**Hand-over after the visit to the aquarium shops group**

They want an aquarium wave pump with its own controller, sold under their label for reef and planted tanks. Their present pumps blow a narrow jet that strips sand and damages corals. They expect 30,000 a year.

**Flow**
- 8,000 L/h, leaving over at least 140 mm of the pump's length.
- Direction set by hand over at least 90 degrees, separately for the front and back of the tank. It must stay as set.

**Fit**
- Lies level on a side pane of 6 to 10 mm glass, without drilling or gluing.
- At most 320 mm long and 70 mm deep into the tank. Tanks stand near walls, so at most 15 mm outside the glass.
- The pump's cable must pass a 25 mm hole in the cabinet.
- At most 800 g with controller, without cables and adapter.

**Use**
- Runs day and night in salt water up to 30 °C, IP68 at 1 m. No hum through the glass.
- Cleaned every few weeks without tools; parts must not go back wrongly.
- An 8 mm rod must not pass any opening to moving parts.
- Takes a 50 N push toward the glass, or a 30 N pull, at either end. A snail in the works must stop it without damage.

**Control**
- Adjustable speed, four flow patterns, feeding pause and lock, all visible at a glance. Wet fingers will touch it.
- They supply the adapter: 24 V DC, 1.5 A, 5.5 x 2.1 mm barrel plug.

**Cost**
- €30 ex works, without adapter.

We have plastics and rubber moulding, presswork, machining, coil winding, electronics assembly, welding, printing and die-cutting, and the usual suppliers of castings, springs, bearings, magnets, ceramics, cables, fasteners and extrusions.

The designer's answer:

## What the brief asks of the water and the glass

8,000 L/h is 2.2 kg/s. At a vane-tip speed near 2.9 m/s, from 24 mm drums at 2,270 rpm, its thrust is below 6.5 N. The weight is at most 8 N, even with the controller counted in. Grip on wet glass must cover both. The hardest structural cases are the 50 N push and the 30 N pull at an end, because the ends must also come off by hand.

## A wide outlet in a shallow space

| Layout | Result within 320 x 70 mm |
|---|---|
| Two propellers side by side | The mount leaves room for rings of about 50 mm, so 100 mm of outlet; 140 is asked |
| One long cross-flow drum, motor at one end | Wide enough, but has one aim and hangs the motor's weight at one end |
| Two cross-flow drums, motor between | Wide, balanced, two separate aims; needs a second coupling |

I take the third. Each drum is 24 mm across and 85 mm long, with twelve vanes. Each outlet row spans 81 mm, so water leaves over 163 mm. The price is an 86 mm gap in the sheet at the motor.

A larger drum gives no more flow. Flow goes with speed x diameter², torque with speed² x diameter⁴, so the same torque gives the same flow. Torque sets the flow. A larger drum only needs less speed for it, and so less power.

## Keeping the jet from circling inside the cage

A drum in an open grid only stirs water. Each cage therefore has a tongue 1.1 to 2.0 mm from the vane tips, and opposite it a wall that draws away and ends in an 8 mm guide. Water enters through a window row and a welded grid. The whole cage turns, so the jet turns with it. The guide sweeps a 19.8 mm radius and the cradle's deck lies 22.5 mm from the axis, so a full turn is free. A 1.5 mm rubber ring, squeezed 11%, holds the aim. Windows are 5.5 mm wide.

## A motor with no shaft seal

A rotating seal would wear in salt water. I let the rotor run flooded and put the windings outside a plastic tube, buried in epoxy. The tube is 0.92 mm thick at its thinnest. Magnet to teeth is then 8.5 − 5.6 = 2.9 mm, which costs torque.

The stator has six coils on 48 sheets of 0.5 mm; the rotor has four poles. I estimate 55 N mm at 1,700 rpm, with coils at up to 97 °C and ABS at up to 77 °C in 35 °C water. Going from 6,000 to 8,000 L/h needs (8/6)² = 1.8 times the torque and over three times the copper loss. These coils can't take that.

The magnet is closed between two shots of PP. The shaft is alumina, as are the motor bushings. Shaft float is 0.6 mm.

## Cleaning without tools, and without mistakes

- Screws or a bonded cover would fail the cleaning target. Each end cover has a 45 mm foot that slides into the cradle; a barb drops into an eye in a sprung leaf. A fingernail pulls the leaf's tip down to free it.
- The impellers slide off the shaft. One end has one flat, the other two, to keep each drive cap off the wrong end. But the right cap's opening is 2.06 + 1.26 = 3.32 mm across its flat and the left end only 3 mm thick, so just the edges of the flats stop it, by under 0.1 mm. The left cap's opening, 2 x 1.56 = 3.12 mm, is also only 0.08 mm too narrow for the right end's 3.2 mm. The flats must differ more before release.
- A 10.8 mm baffle in the bore passes the rotor's 7.4 mm neck but not its 12.8 mm body, so the rotor goes in one way.
- Ticks alone wouldn't keep the cages from being swapped. The motor's right end has a ring 2.5 mm high, and the left cage a brim that stops on it, 2.1 mm short of its seat. The end cover has only 0.9 mm to give, so it can't latch.
- Rubber boots between caps and impellers take starting shock and misalignment.

The foot is 21 mm wide and 3.35 mm thick, slightly less at its drafted sides. Pushed toward the glass, it bears on the cradle's tip: 50 N x 13.9 mm / 36 mm³ = 19 MPa. A 30 N pull along the pump at the cover's top edge is worse, up to 30 x 42.6 / 36 = 36 MPa, against about 40 at yield for ABS. The sum leaves out the sharp inner corner at the step in the foot's top: it must be rounded, and the foot thickened.

## Holding on through the pane

Suction cups let go on algae, and a rim clamp can't hold a level pump low on a side pane. Two pairs of 60 x 20 mm neodymium blocks do it, 7 mm thick inside and 9 mm outside. Ferrite has under a third of the remanence, so under a tenth of the pull at that size; it would break the 15 mm and 800 g limits. I estimate 84 N in all through 10 mm glass. At a friction coefficient of 0.4 that holds 34 N, against 14.5 N of weight and thrust. The pull at an end sets the thickness: blocks of 5 and 6 mm would give 50 N, and let go there at 50 x 94 / 235.5 = 20 N instead of 30 N.

The wet magnets are potted. Rubber dampers stand between base and cradle.

## A controller for wet fingers

A knob sets speed; three keys choose functions. Ten lamps show level, four the pattern, and one each feed, lock and warning. An unbroken clear film covers keys and lamps. Lamps, switches and drive aren't on the modelled board yet. The drive is to read rotor angle from phase currents, so the motor needs three cores and no sensors. Overcurrent is to cut the bridge off in a jam.

## Materials and processes at 30,000 a year

The €30 aim decides for ABS over glass-filled plastics, for the sensorless drive, and for shared tools: drums, discs, grids and end covers are the same on both sides. Only cages and drive caps need two forms.

| Pieces | Material | Process and what it asks |
|---|---|---|
| Housing, cap, cages, grids, impeller parts, covers, cradle and plate, magnet shells and lids, case, back, knob | ABS | Injection moulding; draft, even walls, windows along the slides' pull |
| Rotor core, sheath | PP | Overmoulding; shut-off on the shaft |
| Drive caps, end bushings | Acetal | Injection moulding; short bores |
| Coil insulators | PA6 | Injection moulding; sleeves line the slots |
| Boots, bushing pads, shaft holders, dampers, gland, grommet | EPDM | Compression moulding; room for squeezed rubber to lengthen |
| Friction pads | EPDM sheet | Die-cut |
| Laminations | Electrical steel M400-50A | Progressive die |
| Film, overlay | PET | Die-cut |
| Board | FR4 | Etched, reflowed |

Bought: magnets, alumina shafts and bushings, O-rings, 316 screws and washers, wire, resin, thermal cut-out, potentiometer, DC socket, cable ties, cables and an M18 three-pole connector.

## Order of assembly

1. Stack and wind the stator, slide it into the housing, tie the cable down, lay the thermal cut-out on the end turns, pot, and set the cap in the wet resin.
2. Fit the right shaft holder, the rotor from the left, then the left holder and the two rubber rings for the cages.
3. Weld the impellers and fit boots and caps; weld the grids into the cages; fit pads and bushings to the end covers.
4. Weld the plate under the cradle, button in the dampers, and screw on the motor.
5. Glue and pot the wet magnets, close both magnet halves, add pads, and screw the wet base to the dampers.
6. Slide on impellers and cages; latch the covers.
7. Build the controller, join the connector, and run in water.

## Check against the brief

| Target | Verdict |
|---|---|
| 8,000 L/h | Missed by estimate: 5,000 to 6,500; tank test to confirm. Reckoned from 6,000, the motor must give 55 x (8/6)² = 98 N mm at 1,700 x 8/6 = 2,270 rpm, so 23 W instead of 10 W. With today's 25 − 10 = 15 W of losses that makes 38 W, over the adapter's 36 W, so the stator and rotor magnet must grow in both length and diameter, within the 320 mm, 70 mm and 800 g. From 5,000 it would be 55 x (8/5)² = 141 N mm at 1,700 x 8/5 = 2,720 rpm, so 40 W at the shaft alone: if the tank test shows less than 6,000, vanes and cages must first be improved to reach it. The model below doesn't have the larger motor yet, and that holds up its release |
| Outlet 140 mm | Met: 163 mm, ribs included, with the gap at the motor |
| Aim 90 degrees, separate, stays set | Met for travel: full turn each; hold to be tested |
| Glass 6 to 10 mm | To be tested; 84 N estimated through 10 mm |
| 320 mm long, 70 mm deep | Met now: 283 and 64.8 mm, guide turned outward; to be checked again with the larger motor |
| 15 mm outside | Met: 13 mm with pads |
| 25 mm cable hole | Met: the pump's connector half is 19.4 mm across |
| 800 g | About 740 g estimated, which leaves 60 g for the larger motor. Today's sheets, coils and rotor magnet weigh 90 g, so they can grow by two thirds at most, and that may be too little; to be weighed with it |
| Salt water, 30 °C, IP68 | To be tested; running out of the water the pump could get hot enough to burn. A 110 °C thermal cut-out therefore sits on the coils, in series with a motor core, and the drive is to stop when it opens. As it can only open above the coils' 97 °C, too late to spare a hand, the drive is also to stop when the current is too low for the speed, as it is in air; the test must set that limit. Running day and night isn't shown: ABS is commonly rated for 60 to 80 °C in lasting use, so at 77 °C the housing needs a more heat-resistant grade or a cooler motor |
| No hum | To be tested; the dampers are only 1.5 mm thick and isolate little, so they must get thicker or softer, within the depth that the larger motor leaves |
| Cleaning without tools | Met for covers, cages and impellers; pulling out a shaft holder by hand, to free the rotor, is to be tested |
| No wrong refitting | Met for rotor and cages: with the cages swapped, the left one stands 2.1 mm out and its cover can't latch. Open for the impellers until the shaft's flats differ more |
| 8 mm rod | Met: windows 5.5 mm |
| 50 N push, 30 N pull at an end | Strength to be tested: foot up to 36 MPa by sum, near yield, and more at its sharp corner, so it must be changed first. Grip to be tested: to hold 30 N at an end the magnets need 30 x 235.5 / 94 = 75 N through 10 mm. With 84 N they let go at about 84 x 94 / 235.5 = 34 N, and at 84 x 94 / 254 = 31 N if the larger motor takes the pump to 320 mm; if they pull less, they must be thicker, which adds weight |
| Jam | To be tested, with the larger motor's torque: its 98 N mm lies above today's current trip at about 80, so trip, boots and caps must be reckoned anew |
| Speed, patterns, pause, lock | Knob, keys and lamp windows provided; switches, lamps and drive circuit still to be laid out on the board, firmware to be written and tested |
| Wet fingers | To be tested; the 10 mm hole under the knob is open to drips and first needs a raised rim or a seal |
| 24 V, 1.5 A adapter | Met at the present flow: 25 W / 24 V = 1.04 A; at 8,000 L/h only if the larger motor loses less than 36 − 23 = 13 W; if it loses more, larger drums must bring the speed down |
| €30 | Not costed; ABS, shared tools and the sensorless drive serve it. A costing with the larger motor must come before release |

One more weak spot: if the magnet halves snap together without glass, they hold with about 280 N, and peeling them apart by an end cover takes the barb's root past its yield, by estimate. They must be slid apart. They are to be packed with a 10 mm spacer strip between them, which the user keeps for cleaning days. A warning that they can crush fingers is to be printed on the strip and on the back of the dry half. Neither strip nor warning is in the model yet.

design.py (build123d, millimetres) builds the pieces and their assembly, and ends with product, the parts list, where each made piece names the folder of its shop programs. Part 1 of 2:

FILE: design.py
"""Cross-flow aquarium wave pump, 24 V 25 W, on its magnet mount, with cable and controller."""
import math

from build123d import *


DRAFT, FINE_DRAFT = 1, 0.55
PILOT = 2.3  # for 2.9 tapping screws

# Pieces on the pump's axis are built along z, which counts from the motor's middle; y is up.
AXIS_HEIGHT, PUMP_END = 58, 141.5
MOTOR_R, SEAM, NOSE_R, NOSE, END_WALL = 19, 17.5, 16.7, 30, 2
SPIGOT_R, SPIGOT_BORE, SPIGOT_END, RING_AT, RING_ROOT, RING_GROOVE = 13.9, 11.6, 37, 33.5, 12.75, 2.1
MOUTH_R, TUBE_ROOT, TUBE_R, SEAT_R, SEAT_FROM = 17.3, 8.45, 7.92, 7, 24
BAFFLE_R, BAFFLE_FROM, BAFFLE_TO = 5.4, 5, 6.2  # passes the rotor's neck but not its magnet, so the rotor fits one way only
GLAND_Y, GLAND_Z, GLAND_W, GLAND_OUT, CABLE_D = -6, 9, 13, 22, 5
FOOT_AT, FOOT_D, FOOT_SINK, FOOT_HOLE = 10, 7, 3.5, 6.7  # the holes leave the motor's wall whole
MARK_ANGLE, CABLE_GRIP = 167, CABLE_D - 0.7
RIGHT_TICKS, LEFT_TICKS = 2, 1  # tell the two cages, and their spigots, apart
HOOP_END, BRIM_R, BRIM = 32.5, 16.6, 1.4  # the left cage's brim stops on the hoop at the motor's right end, so the cages cannot be swapped
HOOP = [(NOSE_R - 0.05, HOOP_END), (15.95, HOOP_END), (15.9, NOSE)]

SLOTS, SHEETS, SHEET, STACK_FROM, STATOR_R, STATOR_BORE = 6, 48, 0.5, -22, 16.8, 8.5
STACK = SHEETS * SHEET
STACK_MID = STACK_FROM + STACK / 2
HALF_SLOT = [(8, 1), (9.5, 1), (9, 3.8), (13.7, 6.5), (15.1, 2)]
SLOT = [(x, -y) for x, y in HALF_SLOT] + HALF_SLOT[::-1]
SLOT_CORNER, TOOTH_W, LINER, INSULATOR, INSULATOR_R = 0.3, 2.4, 0.8, 1, 15.9
COIL_FROM, COIL_TO, COIL_SIDES, END_TURNS, JACKET_R, JACKET_Z = 10.3, 14.1, (2.7, 4.9), 3.2, 12.5, 9.3
SHAFT_D, SHAFT_END, SLEEVE_ON_SHAFT, MAGNET_R, ROTOR_R, END_FLOAT = 4, 46.5, 0.8, 5.6, 6.4, 0.6
RIGHT_FLATS, LEFT_FLATS, CAP_PLAY, LEAD_IN = (1.2,), (1.5, 1.5), 0.06, 0.4  # from the axis; neither impeller goes on the other's end
CORE_R, CORE_FLAT, CORE_FLAT_AT, CORE_FLAT_L, MAGNET_NOTCH = 4.5, 1.4, 12, 14, (2, 1)
BUSH_R, BUSH_FLANGE, FLANGE_R, FLANGE, HOLDER_GRIP, PULL_END = 3.5, 5, 9, 1.5, 0.05, 38

# Impellers and cages; a cage's angles count from +x with its welded grid toward +y
DRUM_AT, DRUM_L, DRUM_R, MID_DISC, DISC = 83.5, 85, 12, 2.5, 2
VANES, VANE_IN, VANE_OUT, VANE_LEAN, VANE_ROOT, HUB_R = 12, 8, 11.1, 12, 1.7, 7.4
DRUM_FROM, DRUM_TO = DRUM_AT - DRUM_L / 2, DRUM_AT + DRUM_L / 2
DRIVE_AT, LOBE_CIRCLE, CAP_LOBE, BOOT_LOBE, BOOT_FLOOR = DRUM_FROM - DISC, 2.2, 2.3, 3.6, 1.5
STUB_FROM, STUB_L, THRUST_AT, THRUST_R, END_GAP, FUNNEL, PAD_R, PAD_FLOOR = 121, 16, 129.4, 4.5, 0.6, 1, 5.5, 1.5
CAGE_R, CAGE_FROM, CAGE_TO, CAGE_END, CAGE_BORE, COLLAR_R, JOURNAL_R = 15.4, 30.4, 130.6, 136.5, 14.1, 16, 14.4
WINDOWS, WINDOW_PITCH, WINDOW_W = 12, 6.9, 5.5
INLET, OUTLET = (335, 404), (161, 221)
SCROLL_AT, SCROLL_R, SCROLL_WALL, SCROLL_SWEEP, GUIDE_L = (-1, -2.5), 13.5, 1.6, 44, 8
TONGUE_R, TONGUE_ANGLE, NOSE_BEAD = 13.6, 152, (2, 3)
OPENING, GRID_ROW, GRID_BORE, GRID_EDGE_R = (51, 129), (60, 110), 13.8, 13.1
LIP_R, LIP_ANGLE = 16.4, 131
AIM_RIGHT, AIM_LEFT = 32, 26
COVER_R, COVER_FROM, COVER_FLOOR, VENT_D = 16.3, 131.5, 139.5, 3.5
BOOT_FROM, PAD_FROM = DRIVE_AT + 2, COVER_FROM + 1.2  # set back, so that the squeezed rubber has room to lengthen

# Mount, from the floor up
DRY_SIZE, DRY_WAIST, WET_SIZE = (198, 27, 12), (44, 10), (202, 31, 10.5)
SHELL_WALL, LID, LID_RIM, LID_PLAY, MAGNET_PLAY, RESIN_BED = 2.2, 1, 1.1, 0.35, 0.2, 0.4
MAGNET_AT, MAGNET_SIZE, DRY_MAGNET, WET_MAGNET = 64, (60, 20), 9, 7  # about 84 N through 10 mm of glass
PAD_AT, PAD_SIZE, PAD_CORNER = 70, (48, 25, 1), 3
DAMPER_AT, DAMPER_SIZE, DAMPER_NECK, POST_D, POST_H, POST_FLARE = 73.5, (48, 29, 1.5), 8.4, 6, 7.3, 1.2
PLATE_SIZE = (222, 36.6, 1.5)
WET_Z = DRY_SIZE[2] + 2 * PAD_SIZE[2]
DAMPER_Z = WET_Z + WET_SIZE[2]
PLATE_Z = DAMPER_Z + DAMPER_SIZE[2]
CRADLE_Z = PLATE_Z + PLATE_SIZE[2]
CRADLE_H, DECK, CRADLE_WALL, CRADLE_W, CRADLE_END, WAIST_END, WAIST_W, ACCESS_D = 8, 2, 1.8, 18.5, 113, 33.5, 13.5, 12
DECK_Z = CRADLE_Z + CRADLE_H
TIP_W, TIP_END, NOTCH_FROM, SLIDE_W, LEG_FROM, LEG_TO = 12.5, 128, 118, 10.5, 132, 137
DIMPLES, DIMPLE_D, DECK_EDGE = (105.5, 7.5), 4.8, 0.5
TIP_H, SLIDE_H, SLIDE_FROM, SLIDE_PLAY, LEG_WALL = 6.9, 5.5, 83, 0.15, 1.4
LATCH_W, LATCH_SLOT, LATCH_ROOT, LATCH_TIP, CATCH_AT, BARB, BARB_W, RAIL_END = 10, 1.2, 98, 122, 113, 1.3, 3, 103
EYE_L, EYE_W, CATCH_PLAY, STOP_L, TIP_GAP, PEG_D = 5, BARB_W + 1, 0.2, 4, 0.4, 2.5

# Controller, about its own middle
CASE_AT, CASE_TURN, CASE_W, CASE_L, CASE_H, CASE_R, CASE_WALL = (112.4, -177.6), -25.2, 67.4, 91.4, 25, 9, 2
FACE_MARGIN, OVERLAY, FILM, FILM_PLAY = 4, 0.15, 0.1, 0.15
KNOB_AT, KNOB_R, KNOB_H, KNOB_RIBS, KNOB_SET, KNOB_SWING, DIAL_R = (-11.5, 25), 12.5, 12.2, 44, 80, 140, 19.5
TICKS, TICK_STEP = 15, 18
KEY_D, KEY_PITCH = 11, 14.4
KEY_ARM, KEY_W, KEY_SLOT, KEY_SINK, SWITCH_H, SWITCH_STROKE, SOLDER, KEY_FIELD = 18, 6, 1.2, 0.7, 5, 0.25, 0.06, (24, 2 * KEY_PITCH + 12)
KEYS = [(KNOB_AT[0], -3.2 - k * KEY_PITCH) for k in range(3)]
LAMP_TOP, LAMP_PITCH, LAMP_D = 25.5, 4.9, 2.4
LAMP_ROWS = [[(x, LAMP_TOP - k * LAMP_PITCH) for k in rows] for x, rows in ((23, range(10)), (13, range(4)), (13, (8, 9)), (18, (11,)))]
LAMPS = sum(LAMP_ROWS, [])
WELL_D, WELL_WALL, WELL_H = 3.5, 1.2, 4  # round the 3 mm lamps
PORT_Z, PORT_D, PORT_FLANGE, SOCKET_Y, LEAD_Y, PANEL = 12, 9, 13.5, 16.5, -22, (-29, 23.5)
BOARD_Z, BOARD_T, BOARD_SIZE, BOARD_BAY = 13.9, 1.6, (61, 85), -19
CASE_SCREWS, BOARD_POST = (25.5, 37), (-11.5, -10.4)
SUPPLY_PADS, MOTOR_PADS, WIRE_PITCH = (-15.5, 7), (-3, -38), 4.6
POT_SHAFT_D, POT_TEETH, POT_BODY, POT_H, POT_TEETH_L = 6, 18, (9.8, 11, 6.8), 20, 6  # 9 mm potentiometer, T18 split shaft
BUSH_REACH, SLEEVE_R = 9, 4
BOARD_TOP, FILM_Z, KNOB_Z = BOARD_Z + BOARD_T, CASE_H - OVERLAY - FILM, CASE_H + 0.8

# Inline connector, along z from the face where its halves meet
JOINT_AT, JOINT_TURN, NUT_R, NUT_THREAD, GRIP_R, PLUG_L, RECEPTACLE_L = (0.3, -92), -47.8, 12.3, 18, 7.5, 43, 53.5
PIN_CIRCLE, PIN_D, SHROUD_R, SHROUD_L = 2.8, 1.5, 6, 7

BASE = (Align.CENTER, Align.CENTER, Align.MIN)
CUT = Mode.SUBTRACT


def polar(r, angle):
    return r * math.cos(math.radians(angle)), r * math.sin(math.radians(angle))


def corners(x, y):
    return [(i * x, j * y) for i in (1, -1) for j in (1, -1)]


def section(*points):
    """A half section of (r, z) points, to be revolved about z."""
    with BuildSketch(Plane.XZ) as sketch:
        Polygon(*points, align=None)
    return sketch.sketch


def ring(inner, outer, z0, z1):
    return section((inner, z0), (outer, z0), (outer, z1), (inner, z1))


def flatted(flats, play=0):
    """A shaft's end, with one flat or two opposite ones."""
    with BuildSketch() as sketch:
        Circle(SHAFT_D / 2 + play)
        for side, flat in zip((Plane.YZ, Plane.ZY), flats):
            split(bisect_by=side.offset(flat + play), keep=Keep.BOTTOM)
    return sketch.sketch


def lobes(r):
    with BuildSketch() as sketch:
        with PolarLocations(LOBE_CIRCLE, 4, start_angle=45):
            Circle(r)
        fillet(sketch.vertices(), 0.5)
    return sketch.sketch


def sector(outline, start, end):
    with BuildPart() as part:
        revolve(outline.rotate(Axis.Z, start), Axis.Z, end - start)
    return part.part


def window_row(start, end):
    """What is cut away for a row of windows; the bars between them lie a little below the skin."""
    w, half = WINDOW_W / 2, (WINDOWS - 1) / 2 * WINDOW_PITCH
    with BuildPart() as row:
        with Locations(*[(0, 0, DRUM_AT - half + k * WINDOW_PITCH) for k in range(WINDOWS)]):
            add(sector(section((DRUM_R, 0.15 - w), (LIP_R, -w - 0.05), (LIP_R, w + 0.05), (DRUM_R, w - 0.15)), start, end))
        add(sector(ring(CAGE_R - 0.1, LIP_R, DRUM_AT - half, DRUM_AT + half), start, end))
    return row.part


# ---- Motor

def motor_nose(inner, ticks, hoop=()):
    """A tapered end of the motor, with its index mark and the grooved spigot that a cage turns on."""
    g0, g1 = RING_AT - RING_GROOVE / 2, RING_AT + RING_GROOVE / 2
    with BuildPart() as nose:
        with BuildSketch(Plane.XZ):
            with BuildLine():
                TangentArc((MOTOR_R, SEAM), (NOSE_R, NOSE - 0.1), tangent=(0, 1))
                Polyline((NOSE_R, NOSE - 0.1), *hoop, (SPIGOT_R, NOSE), (SPIGOT_R, g0), (RING_ROOT, g0 + 0.05), (RING_ROOT, g1 - 0.05), (SPIGOT_R, g1),
                         (SPIGOT_R, SPIGOT_END - 0.8), (SPIGOT_R - 0.4, SPIGOT_END), (SPIGOT_BORE, SPIGOT_END), (SPIGOT_BORE - 0.1, NOSE), (TUBE_R, NOSE),
                         (TUBE_R, NOSE - END_WALL), (15, NOSE - END_WALL), (inner, SEAM), (MOTOR_R, SEAM))
            make_face()
        revolve(axis=Axis.Z)
        add(sector(section((18.2, 20), (19.2, 20.2), (18.3, 26), (17.3, 26.2)), MARK_ANGLE - 1.5, MARK_ANGLE + 1.5))
        with Locations((-SPIGOT_R, 0, SPIGOT_END)), GridLocations(0, 2.5, 1, ticks):  # as many ticks as its cage has
            Box(6, 1.2, 1.2, mode=CUT)
    return nose.part


def motor_room(top):
    """The dry room round the bore tube, with the ledge that the stator seats on."""
    floor = END_WALL - NOSE
    return section((TUBE_ROOT, floor), (15, floor), (16.1, STACK_FROM - 4), (16.15, STACK_FROM), (STATOR_R + 0.12, STACK_FROM), (MOUTH_R, SEAM),
                   (MOUTH_R, top), (TUBE_R, top), (TUBE_R, NOSE))


def cable_way():
    with BuildPart() as way:
        with BuildSketch(Plane.YZ.offset(1 - GLAND_OUT)):
            with Locations((GLAND_Y, GLAND_Z)):
                Circle(CABLE_D / 2 + 0.7)
        extrude(amount=10, taper=DRAFT)
    return way.part


def make_motor_housing():
    with BuildPart() as housing:
        add(mirror(motor_nose(TUBE_R, LEFT_TICKS), Plane.XY, mode=Mode.PRIVATE))
        Cylinder(MOTOR_R, 2 * SEAM)
        Cylinder(STATOR_BORE, 2 * NOSE)
        with BuildSketch(Plane.YZ.offset(1 - GLAND_OUT)):
            with Locations((GLAND_Y, GLAND_Z)):
                RectangleRounded(GLAND_W + 2.8, GLAND_W + 2.8, 2.4)
        extrude(amount=10, taper=-FINE_DRAFT)
        add(gland_block(), mode=CUT)
        add(cable_way(), mode=CUT)
        with Locations(Plane.XZ.offset(AXIS_HEIGHT - DECK_Z + FOOT_SINK)), Locations((0, FOOT_AT), (0, -FOOT_AT)):  # feet
            Cylinder(FOOT_D / 2, 8.5, align=(Align.CENTER, Align.CENTER, Align.MAX))
            Hole(PILOT / 2, FOOT_HOLE)
        revolve(motor_room(NOSE + 1), Axis.Z, mode=CUT)
        revolve(section((0, -NOSE), (SEAT_R, -NOSE), (SEAT_R, -SEAT_FROM), (SEAT_R - 0.27, BAFFLE_FROM), (BAFFLE_R, BAFFLE_FROM), (BAFFLE_R, BAFFLE_TO),
                        (SEAT_R - 0.17, BAFFLE_TO), (SEAT_R, SEAT_FROM), (SEAT_R, NOSE), (0, NOSE)), Axis.Z, mode=CUT)
    return housing.part


def cap_lip():  # locates the cap, and dips into the wet resin
    return section((15.9, SEAM), (15.95, SEAM - 3), (MOUTH_R - 0.1, SEAM - 3), (MOUTH_R - 0.1, SEAM))


def make_motor_cap():
    with BuildPart() as cap:
        add(motor_nose(15.9, RIGHT_TICKS, HOOP))
        revolve(ring(TUBE_R, TUBE_R + 0.1, NOSE - END_WALL, NOSE), Axis.Z, mode=CUT)
        revolve(cap_lip(), Axis.Z)
    return cap.part


def gland_block():
    with BuildPart() as block:
        with BuildSketch(Plane.YZ.offset(-GLAND_OUT)):
            with Locations((GLAND_Y, GLAND_Z)):
                RectangleRounded(GLAND_W, GLAND_W, 1.5)
        extrude(amount=10, taper=DRAFT)
        Cylinder(MOTOR_R, 2 * SEAM, mode=CUT)
    return block.part


def make_cable_gland():
    with BuildPart() as gland:
        add(gland_block())
        with Locations(Pos(-GLAND_OUT, GLAND_Y, GLAND_Z) * Rot(0, -90, 0)):
            Cone(4.2, 3.7, 6, align=BASE)
            Hole(CABLE_GRIP / 2)
    return gland.part


def stator_sheet(outer=STATOR_R):
    with BuildSketch() as sketch:
        Circle(outer)
        Circle(STATOR_BORE, mode=CUT)
        with PolarLocations(0, SLOTS, start_angle=180 / SLOTS):
            Polygon(*SLOT, align=None, mode=CUT)
    return sketch.sketch


def make_lamination():
    with BuildPart() as sheet:
        extrude(stator_sheet(), SHEET)
    return sheet.part


def slot_rooms(inset, mouths=False):
    """The slots behind the teeth's shoes, less a margin all round."""
    with BuildSketch() as room:
        Polygon(*SLOT[1:-1], align=None)
        offset(amount=-inset, kind=Kind.INTERSECTION)
        if mouths:
            with Locations((STATOR_BORE, 0)):
                Rectangle(5, 2 * HALF_SLOT[0][1])
    with BuildSketch() as rooms:
        with PolarLocations(0, SLOTS, start_angle=180 / SLOTS):
            add(room.sketch)
    return rooms.sketch


def insulator_plate():
    """Its two fences hold the end turns on the teeth."""
    fence = INSULATOR + 2.8
    with BuildPart() as plate:
        revolve(ring(STATOR_BORE, INSULATOR_R, 0, fence), Axis.Z)
        revolve(ring(COIL_FROM - 0.3, INSULATOR_R - 1, INSULATOR, fence), Axis.Z, mode=CUT)
        extrude(slot_rooms(LINER, mouths=True), fence, mode=CUT)
    return plate.part


def make_insulator():
    """Half a bobbin: its sleeves line the slots to the stack's middle."""
    sleeve = STACK / 2 - 0.1
    with BuildPart() as insulator:
        extrude(slot_rooms(0), -sleeve, taper=FINE_DRAFT)
        extrude(slot_rooms(LINER, mouths=True), -sleeve, taper=-FINE_DRAFT, mode=CUT)
        add(insulator_plate())
    return insulator.part


def make_coil():
    """Wound deeper toward the yoke; a lane of 2 stays free between neighbours for the needle."""
    w, h = TOOTH_W + 2 * LINER + 0.1, STACK + 2 * INSULATOR
    with BuildPart() as coil:
        for r, side in zip((COIL_FROM, COIL_TO), COIL_SIDES):
            with BuildSketch(Plane.YZ.offset(r)):
                RectangleRounded(w + 2 * side, h + 2 * END_TURNS, END_TURNS)
        loft()
        Cylinder(COIL_TO, 2 * h, mode=Mode.INTERSECT)
        Box(2 * STATOR_R, w, h, mode=CUT)
    return coil.part


INSULATORS = [Pos(0, 0, STACK_FROM) * Rot(180, 0, 0), Pos(0, 0, STACK_FROM + STACK)]
COILS = [Pos(0, 0, STACK_MID) * Rot(0, 0, k * 360 / SLOTS) for k in range(SLOTS)]
CROWN = STACK / 2 + INSULATOR + END_TURNS
ANCHOR = Plane((*polar(JACKET_R, 240), JACKET_Z), x_dir=(0, 0, 1), z_dir=(*polar(1, 330), 0)).location
CUTOUT, CUTOUT_SIZE = Pos(0, 12.3, STACK_MID + CROWN), (10, 5.5, 3.5)


def cable_tie(bore):
    with BuildPart() as tie:
        Cylinder(bore + 1, 2.5)
        with Locations((bore + 2.8, 0, 0)):
            Box(4.5, 4.5, 4)
        Cylinder(bore, 2.5, mode=CUT)
    return tie.part


def make_anchor_tie():  # seats on the end turns, bites into the motor cable's jacket and takes its pull into the resin
    return cable_tie(CABLE_GRIP / 2)


def make_thermal_cutout():  # seats on the end turns of two coils
    with BuildPart() as cutout:
        Box(*CUTOUT_SIZE, align=BASE)
    return cutout.part


def make_potting():
    """Fills the housing to its brim: it buries the windings, 20 of the cable's jacket with its anchor, and the cap's lip."""
    with BuildPart() as resin:
        add(cable_way())
        Cylinder(MOTOR_R, 2 * NOSE, mode=Mode.INTERSECT)
        revolve(motor_room(NOSE + 1), Axis.Z)
        split(bisect_by=Plane.XY.offset(SEAM), keep=Keep.BOTTOM)
        revolve(cap_lip(), Axis.Z, mode=CUT)
        with BuildSketch(Plane.XY.offset(STACK_FROM)):
            Circle(MOUTH_R)
            Circle(STATOR_BORE, mode=CUT)
            add(slot_rooms(LINER, mouths=True), mode=CUT)
        extrude(amount=STACK, mode=CUT)
        with Locations(*INSULATORS):
            add(insulator_plate(), mode=CUT)
        with Locations(*COILS):
            add(make_coil(), mode=CUT)
        add(make_anchor_tie().moved(ANCHOR), mode=CUT)
        add(make_thermal_cutout().moved(CUTOUT), mode=CUT)
    return resin.part


def make_shaft():
    with BuildPart() as shaft:
        Cylinder(SHAFT_D / 2, 2 * DRIVE_AT)
        extrude(flatted(RIGHT_FLATS), SHAFT_END)
        extrude(flatted(LEFT_FLATS), -SHAFT_END)
        chamfer(shaft.edges().group_by(Axis.Z)[0] + shaft.edges().group_by(Axis.Z)[-1], LEAD_IN)
        with Locations((CORE_FLAT + SHAFT_D / 2, 0, CORE_FLAT_AT)):  # the rotor's core drives the shaft by this flat
            Box(SHAFT_D, SHAFT_D, CORE_FLAT_L, mode=CUT)
    return shaft.part

def make_rotor_core():
    """The first shot on the shaft: a sleeve that lines the magnet's bore, and a flange that it seats on."""
    back = STACK_FROM - SLEEVE_ON_SHAFT
    with BuildPart() as core:
        revolve(ring(0, SHAFT_D / 2 + SLEEVE_ON_SHAFT, STACK_FROM, CORE_FLAT_AT + CORE_FLAT_L / 2 + 1), Axis.Z)
        revolve(section((0, back - 0.1), (CORE_R, back), (CORE_R, STACK_FROM), (0, STACK_FROM)), Axis.Z)
        add(make_shaft(), mode=CUT)
    return core.part


def make_rotor_magnet():
    with BuildPart() as magnet:
        revolve(ring(SHAFT_D / 2 + SLEEVE_ON_SHAFT, MAGNET_R, STACK_FROM, STACK_FROM + STACK), Axis.Z)
        with Locations((0, 0, STACK_FROM + STACK)):  # the magnet drives the sheath by this notch
            Box(2 * ROTOR_R, MAGNET_NOTCH[0], 2 * MAGNET_NOTCH[1], mode=CUT)
    return magnet.part


def make_rotor_sheath():
    """The second shot fuses to the core at both ends, so water on the shaft has no way to the magnet; its ends run against the motor bushings."""
    end, shoulder, neck = SEAT_FROM - END_FLOAT / 2, STACK_FROM + STACK + 1.2, BUSH_R + 0.2
    with BuildPart() as sheath:
        revolve(section((0, -end), (BUSH_R, -end), (ROTOR_R, 0.1 - end), (ROTOR_R, shoulder), (neck, shoulder + 0.2), (neck, end - 0.1), (BUSH_R, end), (0, end)), Axis.Z)
        for insert in (make_shaft(), make_rotor_core(), make_rotor_magnet()):
            add(insert, mode=CUT)
    return sheath.part


def make_shaft_holder():
    """Lightly squeezed in the bore tube; for cleaning it pulls out by its beaded neck with about 25 N."""
    start, body, top = SEAT_FROM + 0.7, SEAT_R + HOLDER_GRIP, NOSE + FLANGE
    with BuildPart() as holder:
        revolve(section((BUSH_R + 0.2, start), (body - 0.6, start), (body, start + 1), (body + 0.05, NOSE), (FLANGE_R, NOSE), (FLANGE_R, top), (4, top), (4, PULL_END - 2.2), (4.8, PULL_END - 1.4),
                        (4.8, PULL_END), (2.7, PULL_END), (2.6, top), (2.7, NOSE), (BUSH_R - 0.2, NOSE), (BUSH_R - 0.15, start + 0.6)), Axis.Z)
        with Locations((0, 0, start)), PolarLocations(5.1, 6):  # water reaches the rotor through these
            Cone(0.8, 0.7, top - start, align=BASE, mode=CUT)
    return holder.part


def make_motor_bushing():
    with BuildPart() as bushing:
        revolve(ring(SHAFT_D / 2 + 0.025, BUSH_R, SEAT_FROM, NOSE), Axis.Z)
    return bushing.part

def make_friction_ring():  # 50 Shore A, squeezed 11%; keeps a cage's aim
    with BuildPart() as o_ring:
        Torus(13.5, 0.75)
    return o_ring.part


# ---- Impellers

def drive_cap(flats):
    """Slides on the shaft's end, and comes off with its impeller."""
    with BuildPart() as cap:
        with BuildSketch(Plane.XY.offset(DRIVE_AT)):
            add(lobes(CAP_LOBE))
            add(flatted(flats, CAP_PLAY), mode=CUT)
        extrude(amount=SHAFT_END - DRIVE_AT)
        chamfer(cap.faces().sort_by(Axis.Z)[0].inner_wires()[0].edges(), LEAD_IN)
    return cap.part


def make_drive_cap():
    return drive_cap(RIGHT_FLATS)


def make_left_drive_cap():
    return drive_cap(LEFT_FLATS)


def make_coupling_boot():
    with BuildPart() as boot:
        extrude(lobes(BOOT_LOBE + 0.15).moved(Pos(0, 0, BOOT_FROM)), SHAFT_END + BOOT_FLOOR - BOOT_FROM)
        extrude(lobes(CAP_LOBE - 0.1).moved(Pos(0, 0, BOOT_FROM)), SHAFT_END - BOOT_FROM, mode=CUT)
    return boot.part


def make_drive_disc():
    floor = SHAFT_END + BOOT_FLOOR
    with BuildPart() as disc:
        revolve(section((0, DRIVE_AT), (DRUM_R, DRIVE_AT), (DRUM_R, DRUM_FROM), (HUB_R, DRUM_FROM), (HUB_R - 0.2, floor + 1.5), (0, floor + 1.5)), Axis.Z)
        extrude(lobes(BOOT_LOBE).moved(Pos(0, 0, DRIVE_AT)), floor - DRIVE_AT, taper=FINE_DRAFT, mode=CUT)
    return disc.part


def make_vane_drum():
    """Two rows of forward-curved vanes on a middle disc; both drums lie the same way round."""
    with BuildPart() as drum:
        with BuildSketch(Plane.XY.offset(MID_DISC / 2)):
            with BuildLine(mode=Mode.PRIVATE) as camber:
                TangentArc((VANE_IN, 0), polar(VANE_OUT, -VANE_LEAN), tangent=(1, 0))
            with PolarLocations(0, VANES):
                SlotArc(camber.edge(), VANE_ROOT)
        extrude(amount=(DRUM_L - MID_DISC) / 2, taper=0.52)
        mirror(about=Plane.XY)
        revolve(ring(5.5, DRUM_R + 0.1, -MID_DISC / 2, MID_DISC / 2), Axis.Z)
    return drum.part


def make_end_disc():
    back = DRUM_TO + DISC
    with BuildPart() as disc:
        revolve(section((0, STUB_FROM - 1.5), (3.5, STUB_FROM - 1.5), (3.6, DRUM_TO), (HUB_R - 1.2, DRUM_TO), (HUB_R - 1.15, DRUM_TO - 1.5), (HUB_R, DRUM_TO - 1.5),
                        (HUB_R, DRUM_TO), (DRUM_R, DRUM_TO), (DRUM_R, back), (THRUST_R + 0.1, back), (THRUST_R, THRUST_AT), (0, THRUST_AT)), Axis.Z)
        add(make_stub_shaft(), mode=CUT)
    return disc.part


def make_stub_shaft():
    with BuildPart() as stub:
        revolve(ring(0, SHAFT_D / 2, STUB_FROM, STUB_FROM + STUB_L), Axis.Z)
        chamfer(stub.edges().sort_by(Axis.Z)[-1], FUNNEL)
        revolve(ring(SHAFT_D / 2 - 0.4, SHAFT_D / 2, STUB_FROM + 2, STUB_FROM + 3.5), Axis.Z, mode=CUT)  # the end disc locks into this groove
    return stub.part


def make_end_bushing():
    bore, face, end = SHAFT_D / 2 + 0.1, THRUST_AT + END_GAP, COVER_FLOOR - PAD_FLOOR
    with BuildPart() as bushing:
        revolve(section((bore + FUNNEL, face), (BUSH_FLANGE, face), (BUSH_FLANGE, COVER_FROM), (BUSH_R, COVER_FROM), (BUSH_R - 0.07, end), (bore, end), (bore, face + FUNNEL)), Axis.Z)
    return bushing.part


def make_bushing_pad():
    """The end bushing seats on its floor."""
    with BuildPart() as pad:
        revolve(ring(VENT_D / 2, PAD_R + 0.15, PAD_FROM, COVER_FLOOR), Axis.Z)
        revolve(ring(0, BUSH_R - 0.15, PAD_FROM, COVER_FLOOR - PAD_FLOOR), Axis.Z, mode=CUT)
    return pad.part


# ---- Cages and end covers

def cage_bore():
    """Drafted, with a lead-in for the friction ring."""
    taper = (CAGE_END - CAGE_FROM) * math.tan(math.radians(FINE_DRAFT))
    return section((0, CAGE_FROM), (CAGE_BORE + 0.4, CAGE_FROM), (CAGE_BORE, CAGE_FROM + 1), (CAGE_BORE - taper, CAGE_END), (0, CAGE_END))


def scroll_plan(wall, sweep, guide, corner):
    """An arc that draws away from the impeller toward the outlet, and runs on as a straight guide."""
    with BuildSketch() as plan:
        with BuildLine():
            arc = CenterArc(SCROLL_AT, SCROLL_R + wall, 270 + DRAFT, sweep)
            plate = PolarLine(arc @ 0, guide, 180 + DRAFT)
            Polyline(arc @ 1, (0, 0), corner, plate @ 1)
        make_face()
    return plan.sketch


def curved_wall():
    with BuildPart() as wall:
        with BuildSketch(Plane.XZ), Locations((0, DRUM_AT)):
            Rectangle(2 * LIP_R, DRUM_L)
        extrude(amount=2 * LIP_R, taper=DRAFT)
        extrude(scroll_plan(SCROLL_WALL, 90, GUIDE_L, polar(CAGE_R - 1, OUTLET[1])), CAGE_END, dir=(0, 0, 1), mode=Mode.INTERSECT)
    return wall.part


def outlet_ways():
    """What is cut away between the outlet's ribs, from the tongue to the curved wall."""
    half = (WINDOWS - 1) / 2 * WINDOW_PITCH
    with BuildPart() as ways:
        with BuildSketch(Plane.YZ.offset(-LIP_R)), Locations((0, DRUM_AT)), GridLocations(0, WINDOW_PITCH, 1, WINDOWS):
            Rectangle(3 * LIP_R, WINDOW_W)
        extrude(amount=2 * LIP_R, taper=FINE_DRAFT)
        extrude(scroll_plan(0, SCROLL_SWEEP, 2 * LIP_R, polar(2 * LIP_R, OUTLET[0])), CAGE_END, dir=(0, 0, 1), mode=Mode.INTERSECT)
        add(sector(ring(CAGE_R - 0.1, LIP_R, DRUM_AT - half, DRUM_AT + half), *OUTLET))
    return ways.part


def handed_cage(ticks, brim=False):
    """Water enters by the inlet windows and the welded grid, and leaves between the curved wall and the lipped tongue, which hold the vortex in place."""
    with BuildPart() as cage:
        revolve(section((0, CAGE_FROM), (CAGE_R + 0.2, CAGE_FROM), (CAGE_R + 0.2, DRUM_FROM - 2), (CAGE_R, DRUM_FROM - 1), (CAGE_R, DRUM_TO + 0.5), (COLLAR_R, DRUM_TO + 2),
                        (COLLAR_R, CAGE_TO - 0.15), (JOURNAL_R, CAGE_TO), (JOURNAL_R, CAGE_END - 1), (JOURNAL_R - 0.6, CAGE_END), (0, CAGE_END)), Axis.Z)
        if brim:
            revolve(ring(CAGE_R, BRIM_R, CAGE_FROM, CAGE_FROM + BRIM), Axis.Z)
        with BuildSketch(Plane.XY.offset(DRUM_AT)):
            Polygon(polar(CAGE_R - 0.5, OPENING[1] + 1), polar(LIP_R, LIP_ANGLE), polar(LIP_R - 0.2, LIP_ANGLE + 12), polar(CAGE_R - 0.2, OUTLET[0] - 2), align=None)
        extrude(amount=DRUM_L / 2 + 3, both=True)
        add(curved_wall())
        with BuildPart(mode=CUT):
            revolve(cage_bore(), Axis.Z)
            with Locations((*polar(TONGUE_R + NOSE_BEAD[0], TONGUE_ANGLE), DRUM_FROM)):  # a bead in the bore brings the tongue up to the vanes
                Cone(*NOSE_BEAD, CAGE_END - DRUM_FROM, align=BASE, mode=CUT)
        add(window_row(*INLET), mode=CUT)
        add(outlet_ways(), mode=CUT)
        add(sector(section((DRUM_R, DRUM_FROM + 0.1), (LIP_R, DRUM_FROM - 0.1), (LIP_R, DRUM_TO + 0.1), (DRUM_R, DRUM_TO - 0.1)), *OPENING), mode=CUT)
        for k in range(ticks):
            add(sector(ring(CAGE_R - 0.1, LIP_R, CAGE_FROM + 1.5, CAGE_FROM + 4.5), 102 - 7 * k, 106 - 7 * k), mode=CUT)  # index mark
    return cage.part


def make_right_cage():
    return handed_cage(RIGHT_TICKS)


def make_left_cage():
    return mirror(handed_cage(LEFT_TICKS, brim=True), Plane.YZ)


def make_outlet_grid():
    """Lies on the intake side of the tongue; its thick edge stiffens it."""
    with BuildPart() as grid:
        with BuildSketch(Plane.XY.offset(DRUM_AT)):
            with BuildLine():
                ThreePointArc(polar(CAGE_R, OPENING[0]), (0, CAGE_R), polar(CAGE_R, OPENING[1]))
                Line(polar(CAGE_R, OPENING[1]), polar(GRID_BORE, OPENING[1]))
                ThreePointArc(polar(GRID_BORE, OPENING[1]), (0, GRID_BORE), polar(GRID_BORE, GRID_ROW[0]))
                Polyline(polar(GRID_BORE, GRID_ROW[0]), polar(GRID_EDGE_R, GRID_ROW[0] - 4), polar(GRID_EDGE_R, OPENING[0]), polar(CAGE_R, OPENING[0]))  # thick edge
            make_face()
        extrude(amount=DRUM_L / 2 - 0.15, both=True)
        add(window_row(*GRID_ROW), mode=CUT)
        add(sector(ring(DRUM_R, GRID_BORE + 0.1, DRUM_FROM + 3, DRUM_TO - 3), *GRID_ROW), mode=CUT)
    return grid.part


def make_end_cover():
    """A cup on a bent leg, whose foot slides 45 into the cradle, where the eye of the plate's latch springs over a barb under its sole."""
    deck = DECK_Z - AXIS_HEIGHT
    under, sole, heel = deck - DECK - SLIDE_PLAY, deck - SLIDE_H, deck - TIP_H
    leaf = deck - CRADLE_H
    with BuildPart() as cover:
        with BuildSketch(Plane.YZ) as leg:
            with BuildLine():
                TangentArc((heel, TIP_END), (heel + LEG_TO - TIP_END, LEG_TO), tangent=(0, 1))
                Polyline((heel + LEG_TO - TIP_END, LEG_TO), (-8, LEG_TO), (-8, LEG_FROM), (deck + LEG_FROM - TIP_END, LEG_FROM))
                TangentArc((deck + LEG_FROM - TIP_END, LEG_FROM), (deck, TIP_END), tangent=(-1, 0))
                Line((deck, TIP_END), (heel, TIP_END))
            make_face()
        extrude(amount=TIP_W, both=True, taper=FINE_DRAFT)
        for way in (1, -1):
            with BuildSketch(Plane.YZ.offset(way * TIP_W)):
                add(leg.sketch_local)
                offset(amount=-LEG_WALL, kind=Kind.INTERSECTION)
                split(bisect_by=Plane.YZ.offset(-COVER_R - 0.5), keep=Keep.BOTTOM)
            extrude(amount=-way * (TIP_W - 2), taper=FINE_DRAFT, mode=CUT)
        with BuildSketch(Plane.YZ):
            Polygon((sole, TIP_END + 1), (sole, SLIDE_FROM + 3), (sole + 1, SLIDE_FROM), (under - 0.6, SLIDE_FROM), (under, SLIDE_FROM + 2),
                    (under, NOTCH_FROM), (deck, NOTCH_FROM), (deck, TIP_END + 1), align=None)
        extrude(amount=SLIDE_W, both=True, taper=FINE_DRAFT)
        with BuildSketch(Plane.YZ):  # the barb has a 25 degree lead-in, and a square catch that reaches past the middle of the leaf
            with BuildLine():
                blend = TangentArc((sole + 0.1, CATCH_AT + 9), (leaf + 0.5, CATCH_AT), tangent=(0, -1))
                Polyline(blend @ 1, (leaf - BARB, CATCH_AT), (leaf - BARB, CATCH_AT - 1), (sole + 1, CATCH_AT - 11), blend @ 0)
            make_face()
        extrude(amount=BARB_W / 2, both=True, taper=FINE_DRAFT)
        for way in (1, -1):
            with BuildSketch(Plane.YZ.offset(way * SLIDE_W)):  # the foot is cored
                with Locations((deck - SLIDE_H / 2, (NOTCH_FROM + TIP_END) / 2)):
                    Rectangle(SLIDE_H - 2 * LEG_WALL, TIP_END - NOTCH_FROM - 2 * LEG_WALL)
            extrude(amount=-way * (SLIDE_W - 2), taper=FINE_DRAFT, mode=CUT)
        with BuildSketch(Plane.XZ):
            with BuildLine():
                Polyline((0, PUMP_END), (0, COVER_FROM), (COVER_R, COVER_FROM), (COVER_R, LEG_TO + 0.3))
                edge = TangentArc((COVER_R, LEG_TO + 0.3), (COVER_R - 1.6, LEG_TO + 2.2), tangent=(0, 1))
                TangentArc((0, PUMP_END), edge @ 1, tangent=(1, 0))
            make_face()
        revolve(axis=Axis.Z)
        skirt = JOURNAL_R + 0.13
        revolve(section((PAD_R + 1.3, COVER_FROM), (skirt + 0.8, COVER_FROM), (skirt + 0.04, COVER_FROM + 1), (skirt - 0.04, LEG_TO + 0.3), (PAD_R + 1.4, COVER_FLOOR - 0.4)), Axis.Z, mode=CUT)
        revolve(section((0, COVER_FROM), (PAD_R + 0.04, COVER_FROM), (PAD_R - 0.04, COVER_FLOOR), (VENT_D / 2, COVER_FLOOR), (VENT_D / 2, PUMP_END), (0, PUMP_END)), Axis.Z, mode=CUT)
    return cover.part


# ---- Mount

def cradle_plan():
    with BuildSketch() as plan:
        with BuildLine():
            TangentArc((0, WAIST_W), (WAIST_END - 3, WAIST_W + 2.2), tangent=(1, 0))
            Polyline((WAIST_END - 3, WAIST_W + 2.2), (WAIST_END, CRADLE_W), (CRADLE_END, CRADLE_W), (NOTCH_FROM + 1, TIP_W), (TIP_END - TIP_GAP, TIP_W), (TIP_END - TIP_GAP, 0))
            mirror(about=Plane.XZ)
            mirror(about=Plane.YZ)
        make_face()
        fillet(plan.vertices().filter_by(lambda v: abs(v.X) == NOTCH_FROM + 1), 6)
    return plan.sketch


def foot_notch(way):
    """The open slot in a tip of the cradle that takes an end cover's foot."""
    with BuildPart() as notch:
        with BuildSketch(Plane.XY.offset(-SLIDE_H)):
            with Locations((way * (NOTCH_FROM - TIP_GAP + 20), 0)):
                Rectangle(40, 2 * SLIDE_W + 0.3)
        extrude(amount=SLIDE_H, taper=-DRAFT)
    return notch.part


def make_cradle():
    """Built with its deck at z = 0."""
    with BuildPart() as cradle:
        with BuildSketch():
            add(cradle_plan())
        extrude(amount=-CRADLE_H, taper=DRAFT)
        chamfer(cradle.edges().group_by(Axis.Z)[-1], DECK_EDGE)
        with BuildSketch(Plane.XY.offset(-CRADLE_H)):
            add(cradle_plan())
            offset(amount=-CRADLE_WALL, kind=Kind.INTERSECTION)
            Rectangle(2 * NOTCH_FROM + 0.6, 2 * CRADLE_W, mode=Mode.INTERSECT)
        extrude(amount=CRADLE_H - DECK, taper=DRAFT, mode=CUT)
        for way in (1, -1):
            with BuildSketch(Plane.XZ):
                Polygon(*[(way * x, z) for x, z in ((CRADLE_END + 1, -CRADLE_H), (TIP_END, -CRADLE_H), (TIP_END, -TIP_H), (NOTCH_FROM, -TIP_H))], align=None)
            extrude(amount=CRADLE_W, both=True, mode=CUT)
            add(foot_notch(way), mode=CUT)
            with Locations((way * TIP_END, 0, -CRADLE_H)):  # the end cover's barb passes here
                Box(2 * (TIP_END - NOTCH_FROM), EYE_W, CRADLE_H, align=BASE, mode=CUT)
        with Locations((0, 0, -DECK)):  # this peg locates the plate
            Cone(PEG_D / 2 - 0.05, PEG_D / 2 + 0.1, CRADLE_H - DECK + PLATE_SIZE[2], align=(Align.CENTER, Align.CENTER, Align.MAX))
        with BuildSketch(Plane.XY.offset(-DECK)):  # ribs
            with Locations(*[(way * x, 0) for x in (42, 60) for way in (1, -1)]):
                Rectangle(1.2, 2 * CRADLE_W - 2)
        extrude(amount=-3)
        with Locations((FOOT_AT, 0), (-FOOT_AT, 0)):  # seats for the motor's feet
            with Locations((0, 0, -DECK)):
                Cone(FOOT_D / 2 + 1.5, FOOT_D / 2 + 1.6, FOOT_SINK, align=(Align.CENTER, Align.CENTER, Align.MAX))
            CounterBoreHole(1.6, FOOT_D / 2 + 0.12, FOOT_SINK)
        with Locations(*corners(*DIMPLES)):
            Hole(DIMPLE_D / 2, 0.3)
        with Locations((0, 0, -CRADLE_H)), GridLocations(2 * DAMPER_AT, 0, 2, 1):  # tubes, welded to the plate, take the dampers' pull into the deck
            Cone(ACCESS_D / 2 + 1.3, ACCESS_D / 2 + 1.4, CRADLE_H - DECK, align=BASE)
            Cone(ACCESS_D / 2 + 0.1, ACCESS_D / 2, CRADLE_H, align=BASE, mode=CUT)
    return cradle.part


def make_cradle_plate():
    """Welded under the cradle, it closes the channel to a box that does not twist. A fingernail pulls a latch's tip down to free its end cover."""
    length, width, t = PLATE_SIZE
    start, end, sole = WAIST_END + 0.8, length / 2 - 0.3, t + CRADLE_H - SLIDE_H
    stop = SLIDE_FROM - STOP_L / 2
    with BuildPart() as plate:
        with BuildSketch():
            RectangleRounded(length, width, 6)
            RectangleRounded(2 * LATCH_TIP, LATCH_W, 2)  # latches
            with Locations(*corners(length / 2, (LATCH_W + LATCH_SLOT) / 2)):
                SlotOverall(length - 2 * LATCH_ROOT, LATCH_SLOT, mode=CUT)
            with GridLocations(2 * (CATCH_AT + CATCH_PLAY) - EYE_L, 0, 2, 1):  # their eyes take a pull in line with the leaf
                RectangleRounded(EYE_L, EYE_W, 0.4, mode=CUT)
            Circle(PEG_D / 2 + 0.02, mode=CUT)
            with GridLocations(2 * DAMPER_AT, 0, 2, 1):
                Circle(DAMPER_NECK / 2, mode=CUT)
            with GridLocations(2 * FOOT_AT, 0, 2, 1):  # for the motor screws and their driver
                Circle(FOOT_D / 2, mode=CUT)
        extrude(amount=t)
        with BuildSketch(Plane.XY.offset(t)):  # these locate it in the cradle's walls
            with Locations(*corners((start + RAIL_END) / 2, CRADLE_W - CRADLE_WALL - 0.7)):
                Rectangle(RAIL_END - start, 1.1)
        extrude(amount=2)
        with BuildSketch(Plane.XY.offset(t)):  # the end covers' feet slide on these
            with Locations(*corners((stop + end) / 2, SLIDE_W - 2.5)):
                Rectangle(end - stop, 1.2)
        extrude(amount=sole - t - 0.05, taper=FINE_DRAFT)
        with BuildSketch(Plane.XY.offset(t)):  # and stop against these, so that stop and catch are on one piece
            with Locations(*corners(stop, SLIDE_W - 2.5)):
                Rectangle(STOP_L, 1.2)
        extrude(amount=sole - t + 2.5, taper=FINE_DRAFT)
    return plate.part


def make_damper():
    length, width, t = DAMPER_SIZE
    with BuildPart() as damper:
        with BuildSketch():
            RectangleRounded(length, width, 2)
        extrude(amount=t)
        head = t + PLATE_SIZE[2]  # the head buttons through the cradle plate
        revolve(section((0, t), (DAMPER_NECK / 2, t), (DAMPER_NECK / 2, head), (5.5, head), (5.5, head + 1), (4.6, POST_H + 0.5), (0, POST_H + 0.5)), Axis.Z)
        Hole(POST_D / 2)
        Cone(POST_D / 2 + POST_FLARE, POST_D / 2, POST_FLARE, align=BASE, mode=CUT)
    return damper.part


def shell_plan(size, waist=None, inset=0):
    with BuildSketch() as plan:
        RectangleRounded(size[0] - 2 * inset, size[1] - 2 * inset, 4 - inset)
        if waist:
            sag = size[1] / 2 - waist[1]
            r = (waist[0] ** 2 + sag ** 2) / (2 * sag)
            with GridLocations(0, 2 * (waist[1] + r), 1, 2):
                Circle(r + inset, mode=CUT)
    return plan.sketch


def shell_room(size, depth, waist=None):
    """The inside of a magnet tray, behind its lid: ribs, and two pockets."""
    end = MAGNET_SIZE[0] / 2 + 0.55
    with BuildPart() as room:
        extrude(shell_plan(size, waist, SHELL_WALL), LID + depth, taper=DRAFT)
        with BuildSketch(Plane.XY.offset(LID + RESIN_BED)):
            ribs = (12, *(MAGNET_AT + x for x in (-end, -14, 14, end)))
            with Locations(*[(way * x, 0) for x in ribs for way in (1, -1)]):
                Rectangle(1.05, size[1])
        extrude(amount=depth, taper=-FINE_DRAFT, mode=CUT)
        with BuildSketch(Plane.XY.offset(LID + depth)):
            with GridLocations(2 * MAGNET_AT, 0, 2, 1):
                Rectangle(*(side + MAGNET_PLAY for side in MAGNET_SIZE))
        extrude(amount=-depth, taper=-FINE_DRAFT)
        split(bisect_by=Plane.XY.offset(LID))
    return room.part


def magnet_shell(size, depth, waist=None):
    """A tray, open toward the glass at z = 0, with a rebate for its lid."""
    with BuildPart() as shell:
        extrude(shell_plan(size, waist), size[2], taper=DRAFT)
        fillet(shell.edges().group_by(Axis.Z)[-1], 1.2)
        extrude(shell_plan(size, waist, LID_RIM), LID, mode=CUT)
        add(shell_room(size, depth, waist), mode=CUT)
    return shell.part


def shell_lid(size, waist=None):
    with BuildPart() as lid:
        extrude(shell_plan(size, waist, LID_RIM + LID_PLAY), LID)
    return lid.part

def make_wet_base():
    """The magnets are bonded to its roof, and back it under the posts."""
    with BuildPart() as base:
        add(magnet_shell(WET_SIZE, RESIN_BED + WET_MAGNET))
        with Locations((0, 0, WET_SIZE[2])), GridLocations(2 * DAMPER_AT, 0, 2, 1):  # posts
            Cone(POST_D / 2 + 0.07, POST_D / 2, POST_H, align=BASE)
            Cone(POST_D / 2 + POST_FLARE, POST_D / 2, POST_FLARE, align=BASE)
            with Locations((0, 0, POST_H)):
                Hole(PILOT / 2, POST_H + 0.4)
    return base.part


def make_magnet_potting():
    """Seals the wet magnets in; the lid is bedded on it."""
    with BuildPart() as resin:
        add(shell_room(WET_SIZE, RESIN_BED + WET_MAGNET))
        with Locations((0, 0, LID + RESIN_BED)), GridLocations(2 * MAGNET_AT, 0, 2, 1):
            add(make_wet_magnet(), mode=CUT)
    return resin.part


def make_wet_lid():
    return shell_lid(WET_SIZE)


def make_dry_holder():
    return magnet_shell(DRY_SIZE, DRY_MAGNET + 0.1, DRY_WAIST)


def make_dry_lid():
    return shell_lid(DRY_SIZE, DRY_WAIST)


def make_friction_pad():
    with BuildPart() as pad:
        with BuildSketch():
            RectangleRounded(*PAD_SIZE[:2], PAD_CORNER)
        extrude(amount=PAD_SIZE[2])
    return pad.part


def block_magnet(t):
    with BuildPart() as magnet:
        Box(*MAGNET_SIZE, t, align=BASE)
    return magnet.part


def make_wet_magnet():
    return block_magnet(WET_MAGNET)


def make_dry_magnet():
    return block_magnet(DRY_MAGNET)


# ---- Controller

def case_plan(inset=0):
    with BuildSketch() as plan:
        RectangleRounded(CASE_W - 2 * inset, CASE_L - 2 * inset, CASE_R - inset)
    return plan.sketch


def face_plan(inset=0):
    """The overlay's outline, which leaves the dial free."""
    with BuildSketch() as plan:
        add(case_plan(FACE_MARGIN + inset))
        with Locations((KNOB_AT[0] + DIAL_R + inset, KNOB_AT[1] - DIAL_R - inset)):
            RectangleRounded(CASE_W, CASE_W, DIAL_R + inset, align=(Align.MAX, Align.MIN), mode=CUT)
        fillet([plan.vertices().sort_by_distance(p)[0] for p in ((KNOB_AT[0] + DIAL_R, CASE_L / 2), (-CASE_W / 2, KNOB_AT[1] - DIAL_R))], 2 - inset)
    return plan.sketch

def side_notch(play=0):
    """The gap in the case's side that the back's upstand fills."""
    with BuildSketch(Plane.YZ.offset(-CASE_W / 2 - 1)) as notch:
        Polygon((PANEL[0] - 0.5 + play, 0), (PANEL[1] + 0.5 - play, 0), (PANEL[1] - play, PORT_Z - play), (PANEL[0] + play, PORT_Z - play), align=None)
    return notch.sketch


def ports():
    with BuildSketch(Plane.YZ.offset(-CASE_W / 2 - 1)) as holes:
        with Locations((SOCKET_Y, PORT_Z), (LEAD_Y, PORT_Z)):
            Circle(PORT_D / 2)
    return holes.sketch


def make_case():
    ceiling, face, plunger = CASE_H - CASE_WALL, Plane.XY.offset(CASE_H), BOARD_TOP + SOLDER + SWITCH_H
    with BuildPart() as case:
        extrude(case_plan(), CASE_H, taper=FINE_DRAFT)
        fillet(case.edges().group_by(Axis.Z)[-1], 1)
        extrude(case_plan(CASE_WALL), ceiling, taper=FINE_DRAFT, mode=CUT)
        extrude(side_notch(), CASE_WALL + 2, dir=(1, 0, 0), mode=CUT)
        extrude(ports(), CASE_WALL + 2, mode=CUT)
        extrude(face * face_plan(), FILM_Z - CASE_H, mode=CUT)
        with BuildSketch(Plane.XY.offset(ceiling)):  # wells keep each lamp's light to its own window
            for row in LAMP_ROWS:
                with Locations((Vector(row[0]) + Vector(row[-1])) / 2):
                    RectangleRounded(WELL_D + 2 * WELL_WALL, WELL_D + 2 * WELL_WALL + (len(row) - 1) * LAMP_PITCH, 2.5)
        extrude(amount=-WELL_H, taper=FINE_DRAFT)
        with Locations(*[(x, y, ceiling - WELL_H) for x, y in LAMPS]):
            Cone(WELL_D / 2, WELL_D / 2 - 0.05, WELL_H, align=BASE, mode=CUT)
        with BuildSketch(face):  # film and overlay lie free over one field round all three keys, and over their arms
            with Locations(KEYS[1]):
                RectangleRounded(*KEY_FIELD, 4)
            with Locations(*KEYS):
                Rectangle(KEY_ARM, KEY_W, align=(Align.MIN, Align.CENTER))
        extrude(amount=-KEY_SINK, mode=CUT)
        with BuildSketch(face):
            with Locations(KNOB_AT), PolarLocations(DIAL_R - 3, TICKS, -TICK_STEP * (TICKS - 1) / 2, TICK_STEP * TICKS):
                Rectangle(3, 0.8)
        extrude(amount=-0.3, mode=CUT)
        with BuildSketch(face):
            with Locations(*[(x + KEY_ARM, y) for x, y in KEYS]):  # sprung keys under the overlay
                Rectangle(KEY_ARM + KEY_W / 2 + KEY_SLOT, KEY_W + 2 * KEY_SLOT, align=(Align.MAX, Align.CENTER))
                Rectangle(KEY_ARM + KEY_W / 2, KEY_W, align=(Align.MAX, Align.CENTER), mode=CUT)
            with Locations(*LAMPS):
                Circle(LAMP_D / 2)
            with Locations(KNOB_AT):
                Circle(5)
        extrude(amount=-CASE_WALL, mode=CUT)
        with Locations(*[(x, y, plunger) for x, y in KEYS]):  # the plungers rest on the switches
            Cone(1.1, 1.2, FILM_Z - plunger, align=BASE)
        with Locations(*[(x, y, BOARD_TOP) for x, y in corners(*CASE_SCREWS)]):  # bosses
            Cone(2.9, 3, ceiling - BOARD_TOP, align=BASE)
            Cylinder(PILOT / 2, ceiling - BOARD_TOP, align=BASE, mode=CUT)
    return case.part


def make_case_back():
    """Its four wells clamp the board against the case's bosses."""
    with BuildPart() as back:
        extrude(case_plan(), PORT_Z, taper=FINE_DRAFT)
        extrude(Pos(0, 0, CASE_WALL) * case_plan(CASE_WALL), PORT_Z, taper=-FINE_DRAFT, mode=CUT)
        extrude(side_notch(0.15), CASE_WALL + 2, dir=(1, 0, 0), mode=Mode.INTERSECT)
        extrude(ports(), CASE_WALL + 2, mode=CUT)
        extrude(case_plan(CASE_WALL + 0.15), CASE_WALL)
        with Locations(*corners(*CASE_SCREWS)):
            Cone(4.7, 4.5, BOARD_Z, align=BASE)
            Cone(3.3, 3.1, BOARD_Z - 1.6, align=BASE, mode=CUT)
            Hole(1.6)
        with Locations(BOARD_POST):
            Cone(1.5, 1.3, BOARD_Z, align=BASE)
    return back.part


def make_window_film():
    """Clear, unbroken and self-adhesive: it shuts the lamps' windows and the keys against drips. A key takes 2 to 3 N."""
    with BuildPart() as film:
        extrude(face_plan(FILM_PLAY), FILM)
    return film.part


def make_overlay():
    """Laminated on the window film, which it leaves bare at the keys and lamps."""
    with BuildPart() as overlay:
        with BuildSketch():
            add(face_plan(FILM_PLAY))
            with Locations(*KEYS):
                Circle(KEY_D / 2, mode=CUT)
            with Locations(*LAMPS):
                Circle(LAMP_D / 2, mode=CUT)
        extrude(amount=OVERLAY)
    return overlay.part


def toothed(r):
    with BuildSketch() as sketch:
        Polygon(*[polar(r - 0.3 * (k % 2), k * 180 / POT_TEETH) for k in range(2 * POT_TEETH)], align=None)
    return sketch.sketch


def make_knob():
    roof, seat = KNOB_H - 1.8, BOARD_TOP + POT_H - KNOB_Z
    with BuildPart() as knob:
        Cone(KNOB_R - 0.4, KNOB_R - 0.8, KNOB_H, align=BASE)
        fillet(knob.edges().sort_by(Axis.Z)[-1], 0.6)
        with PolarLocations(KNOB_R - 0.85, KNOB_RIBS):
            Cone(0.85, 0.5, KNOB_H - 1, align=BASE)
        Cone(KNOB_R - 2, KNOB_R - 2.3, roof, align=BASE, mode=CUT)
        with Locations((0, 0, seat - POT_TEETH_L)):  # hub
            Cone(4.3, 4.4, roof - seat + POT_TEETH_L, align=BASE)
        bore = toothed(POT_SHAFT_D / 2 - 0.04).moved(Pos(0, 0, seat - 2.8))
        extrude(bore, 2.8, mode=CUT)
        extrude(bore, 2.8 - POT_TEETH_L, taper=-FINE_DRAFT, mode=CUT)
        with Locations((KNOB_R - 4, 0, KNOB_H)):  # pointer
            Box(4.5, 0.9, 0.6, mode=CUT)
    return knob.part


def board_plan():
    with BuildSketch() as plan:
        RectangleRounded(*BOARD_SIZE, 6)
        with Locations((BOARD_BAY, sum(PANEL) / 2)):
            RectangleRounded(CASE_W, PANEL[1] - PANEL[0] + 1, 1, align=(Align.MAX, Align.CENTER), mode=CUT)
    return plan.sketch


def make_board():
    with BuildPart() as board:
        extrude(board_plan(), BOARD_T)
        with Locations(*corners(*CASE_SCREWS)):
            Hole(1.6)
        with Locations((KNOB_AT[0], KNOB_AT[1] + 0.5)), GridLocations(8.8, 0, 2, 1):  # for the potentiometer's lugs
            Hole(1)
    return board.part
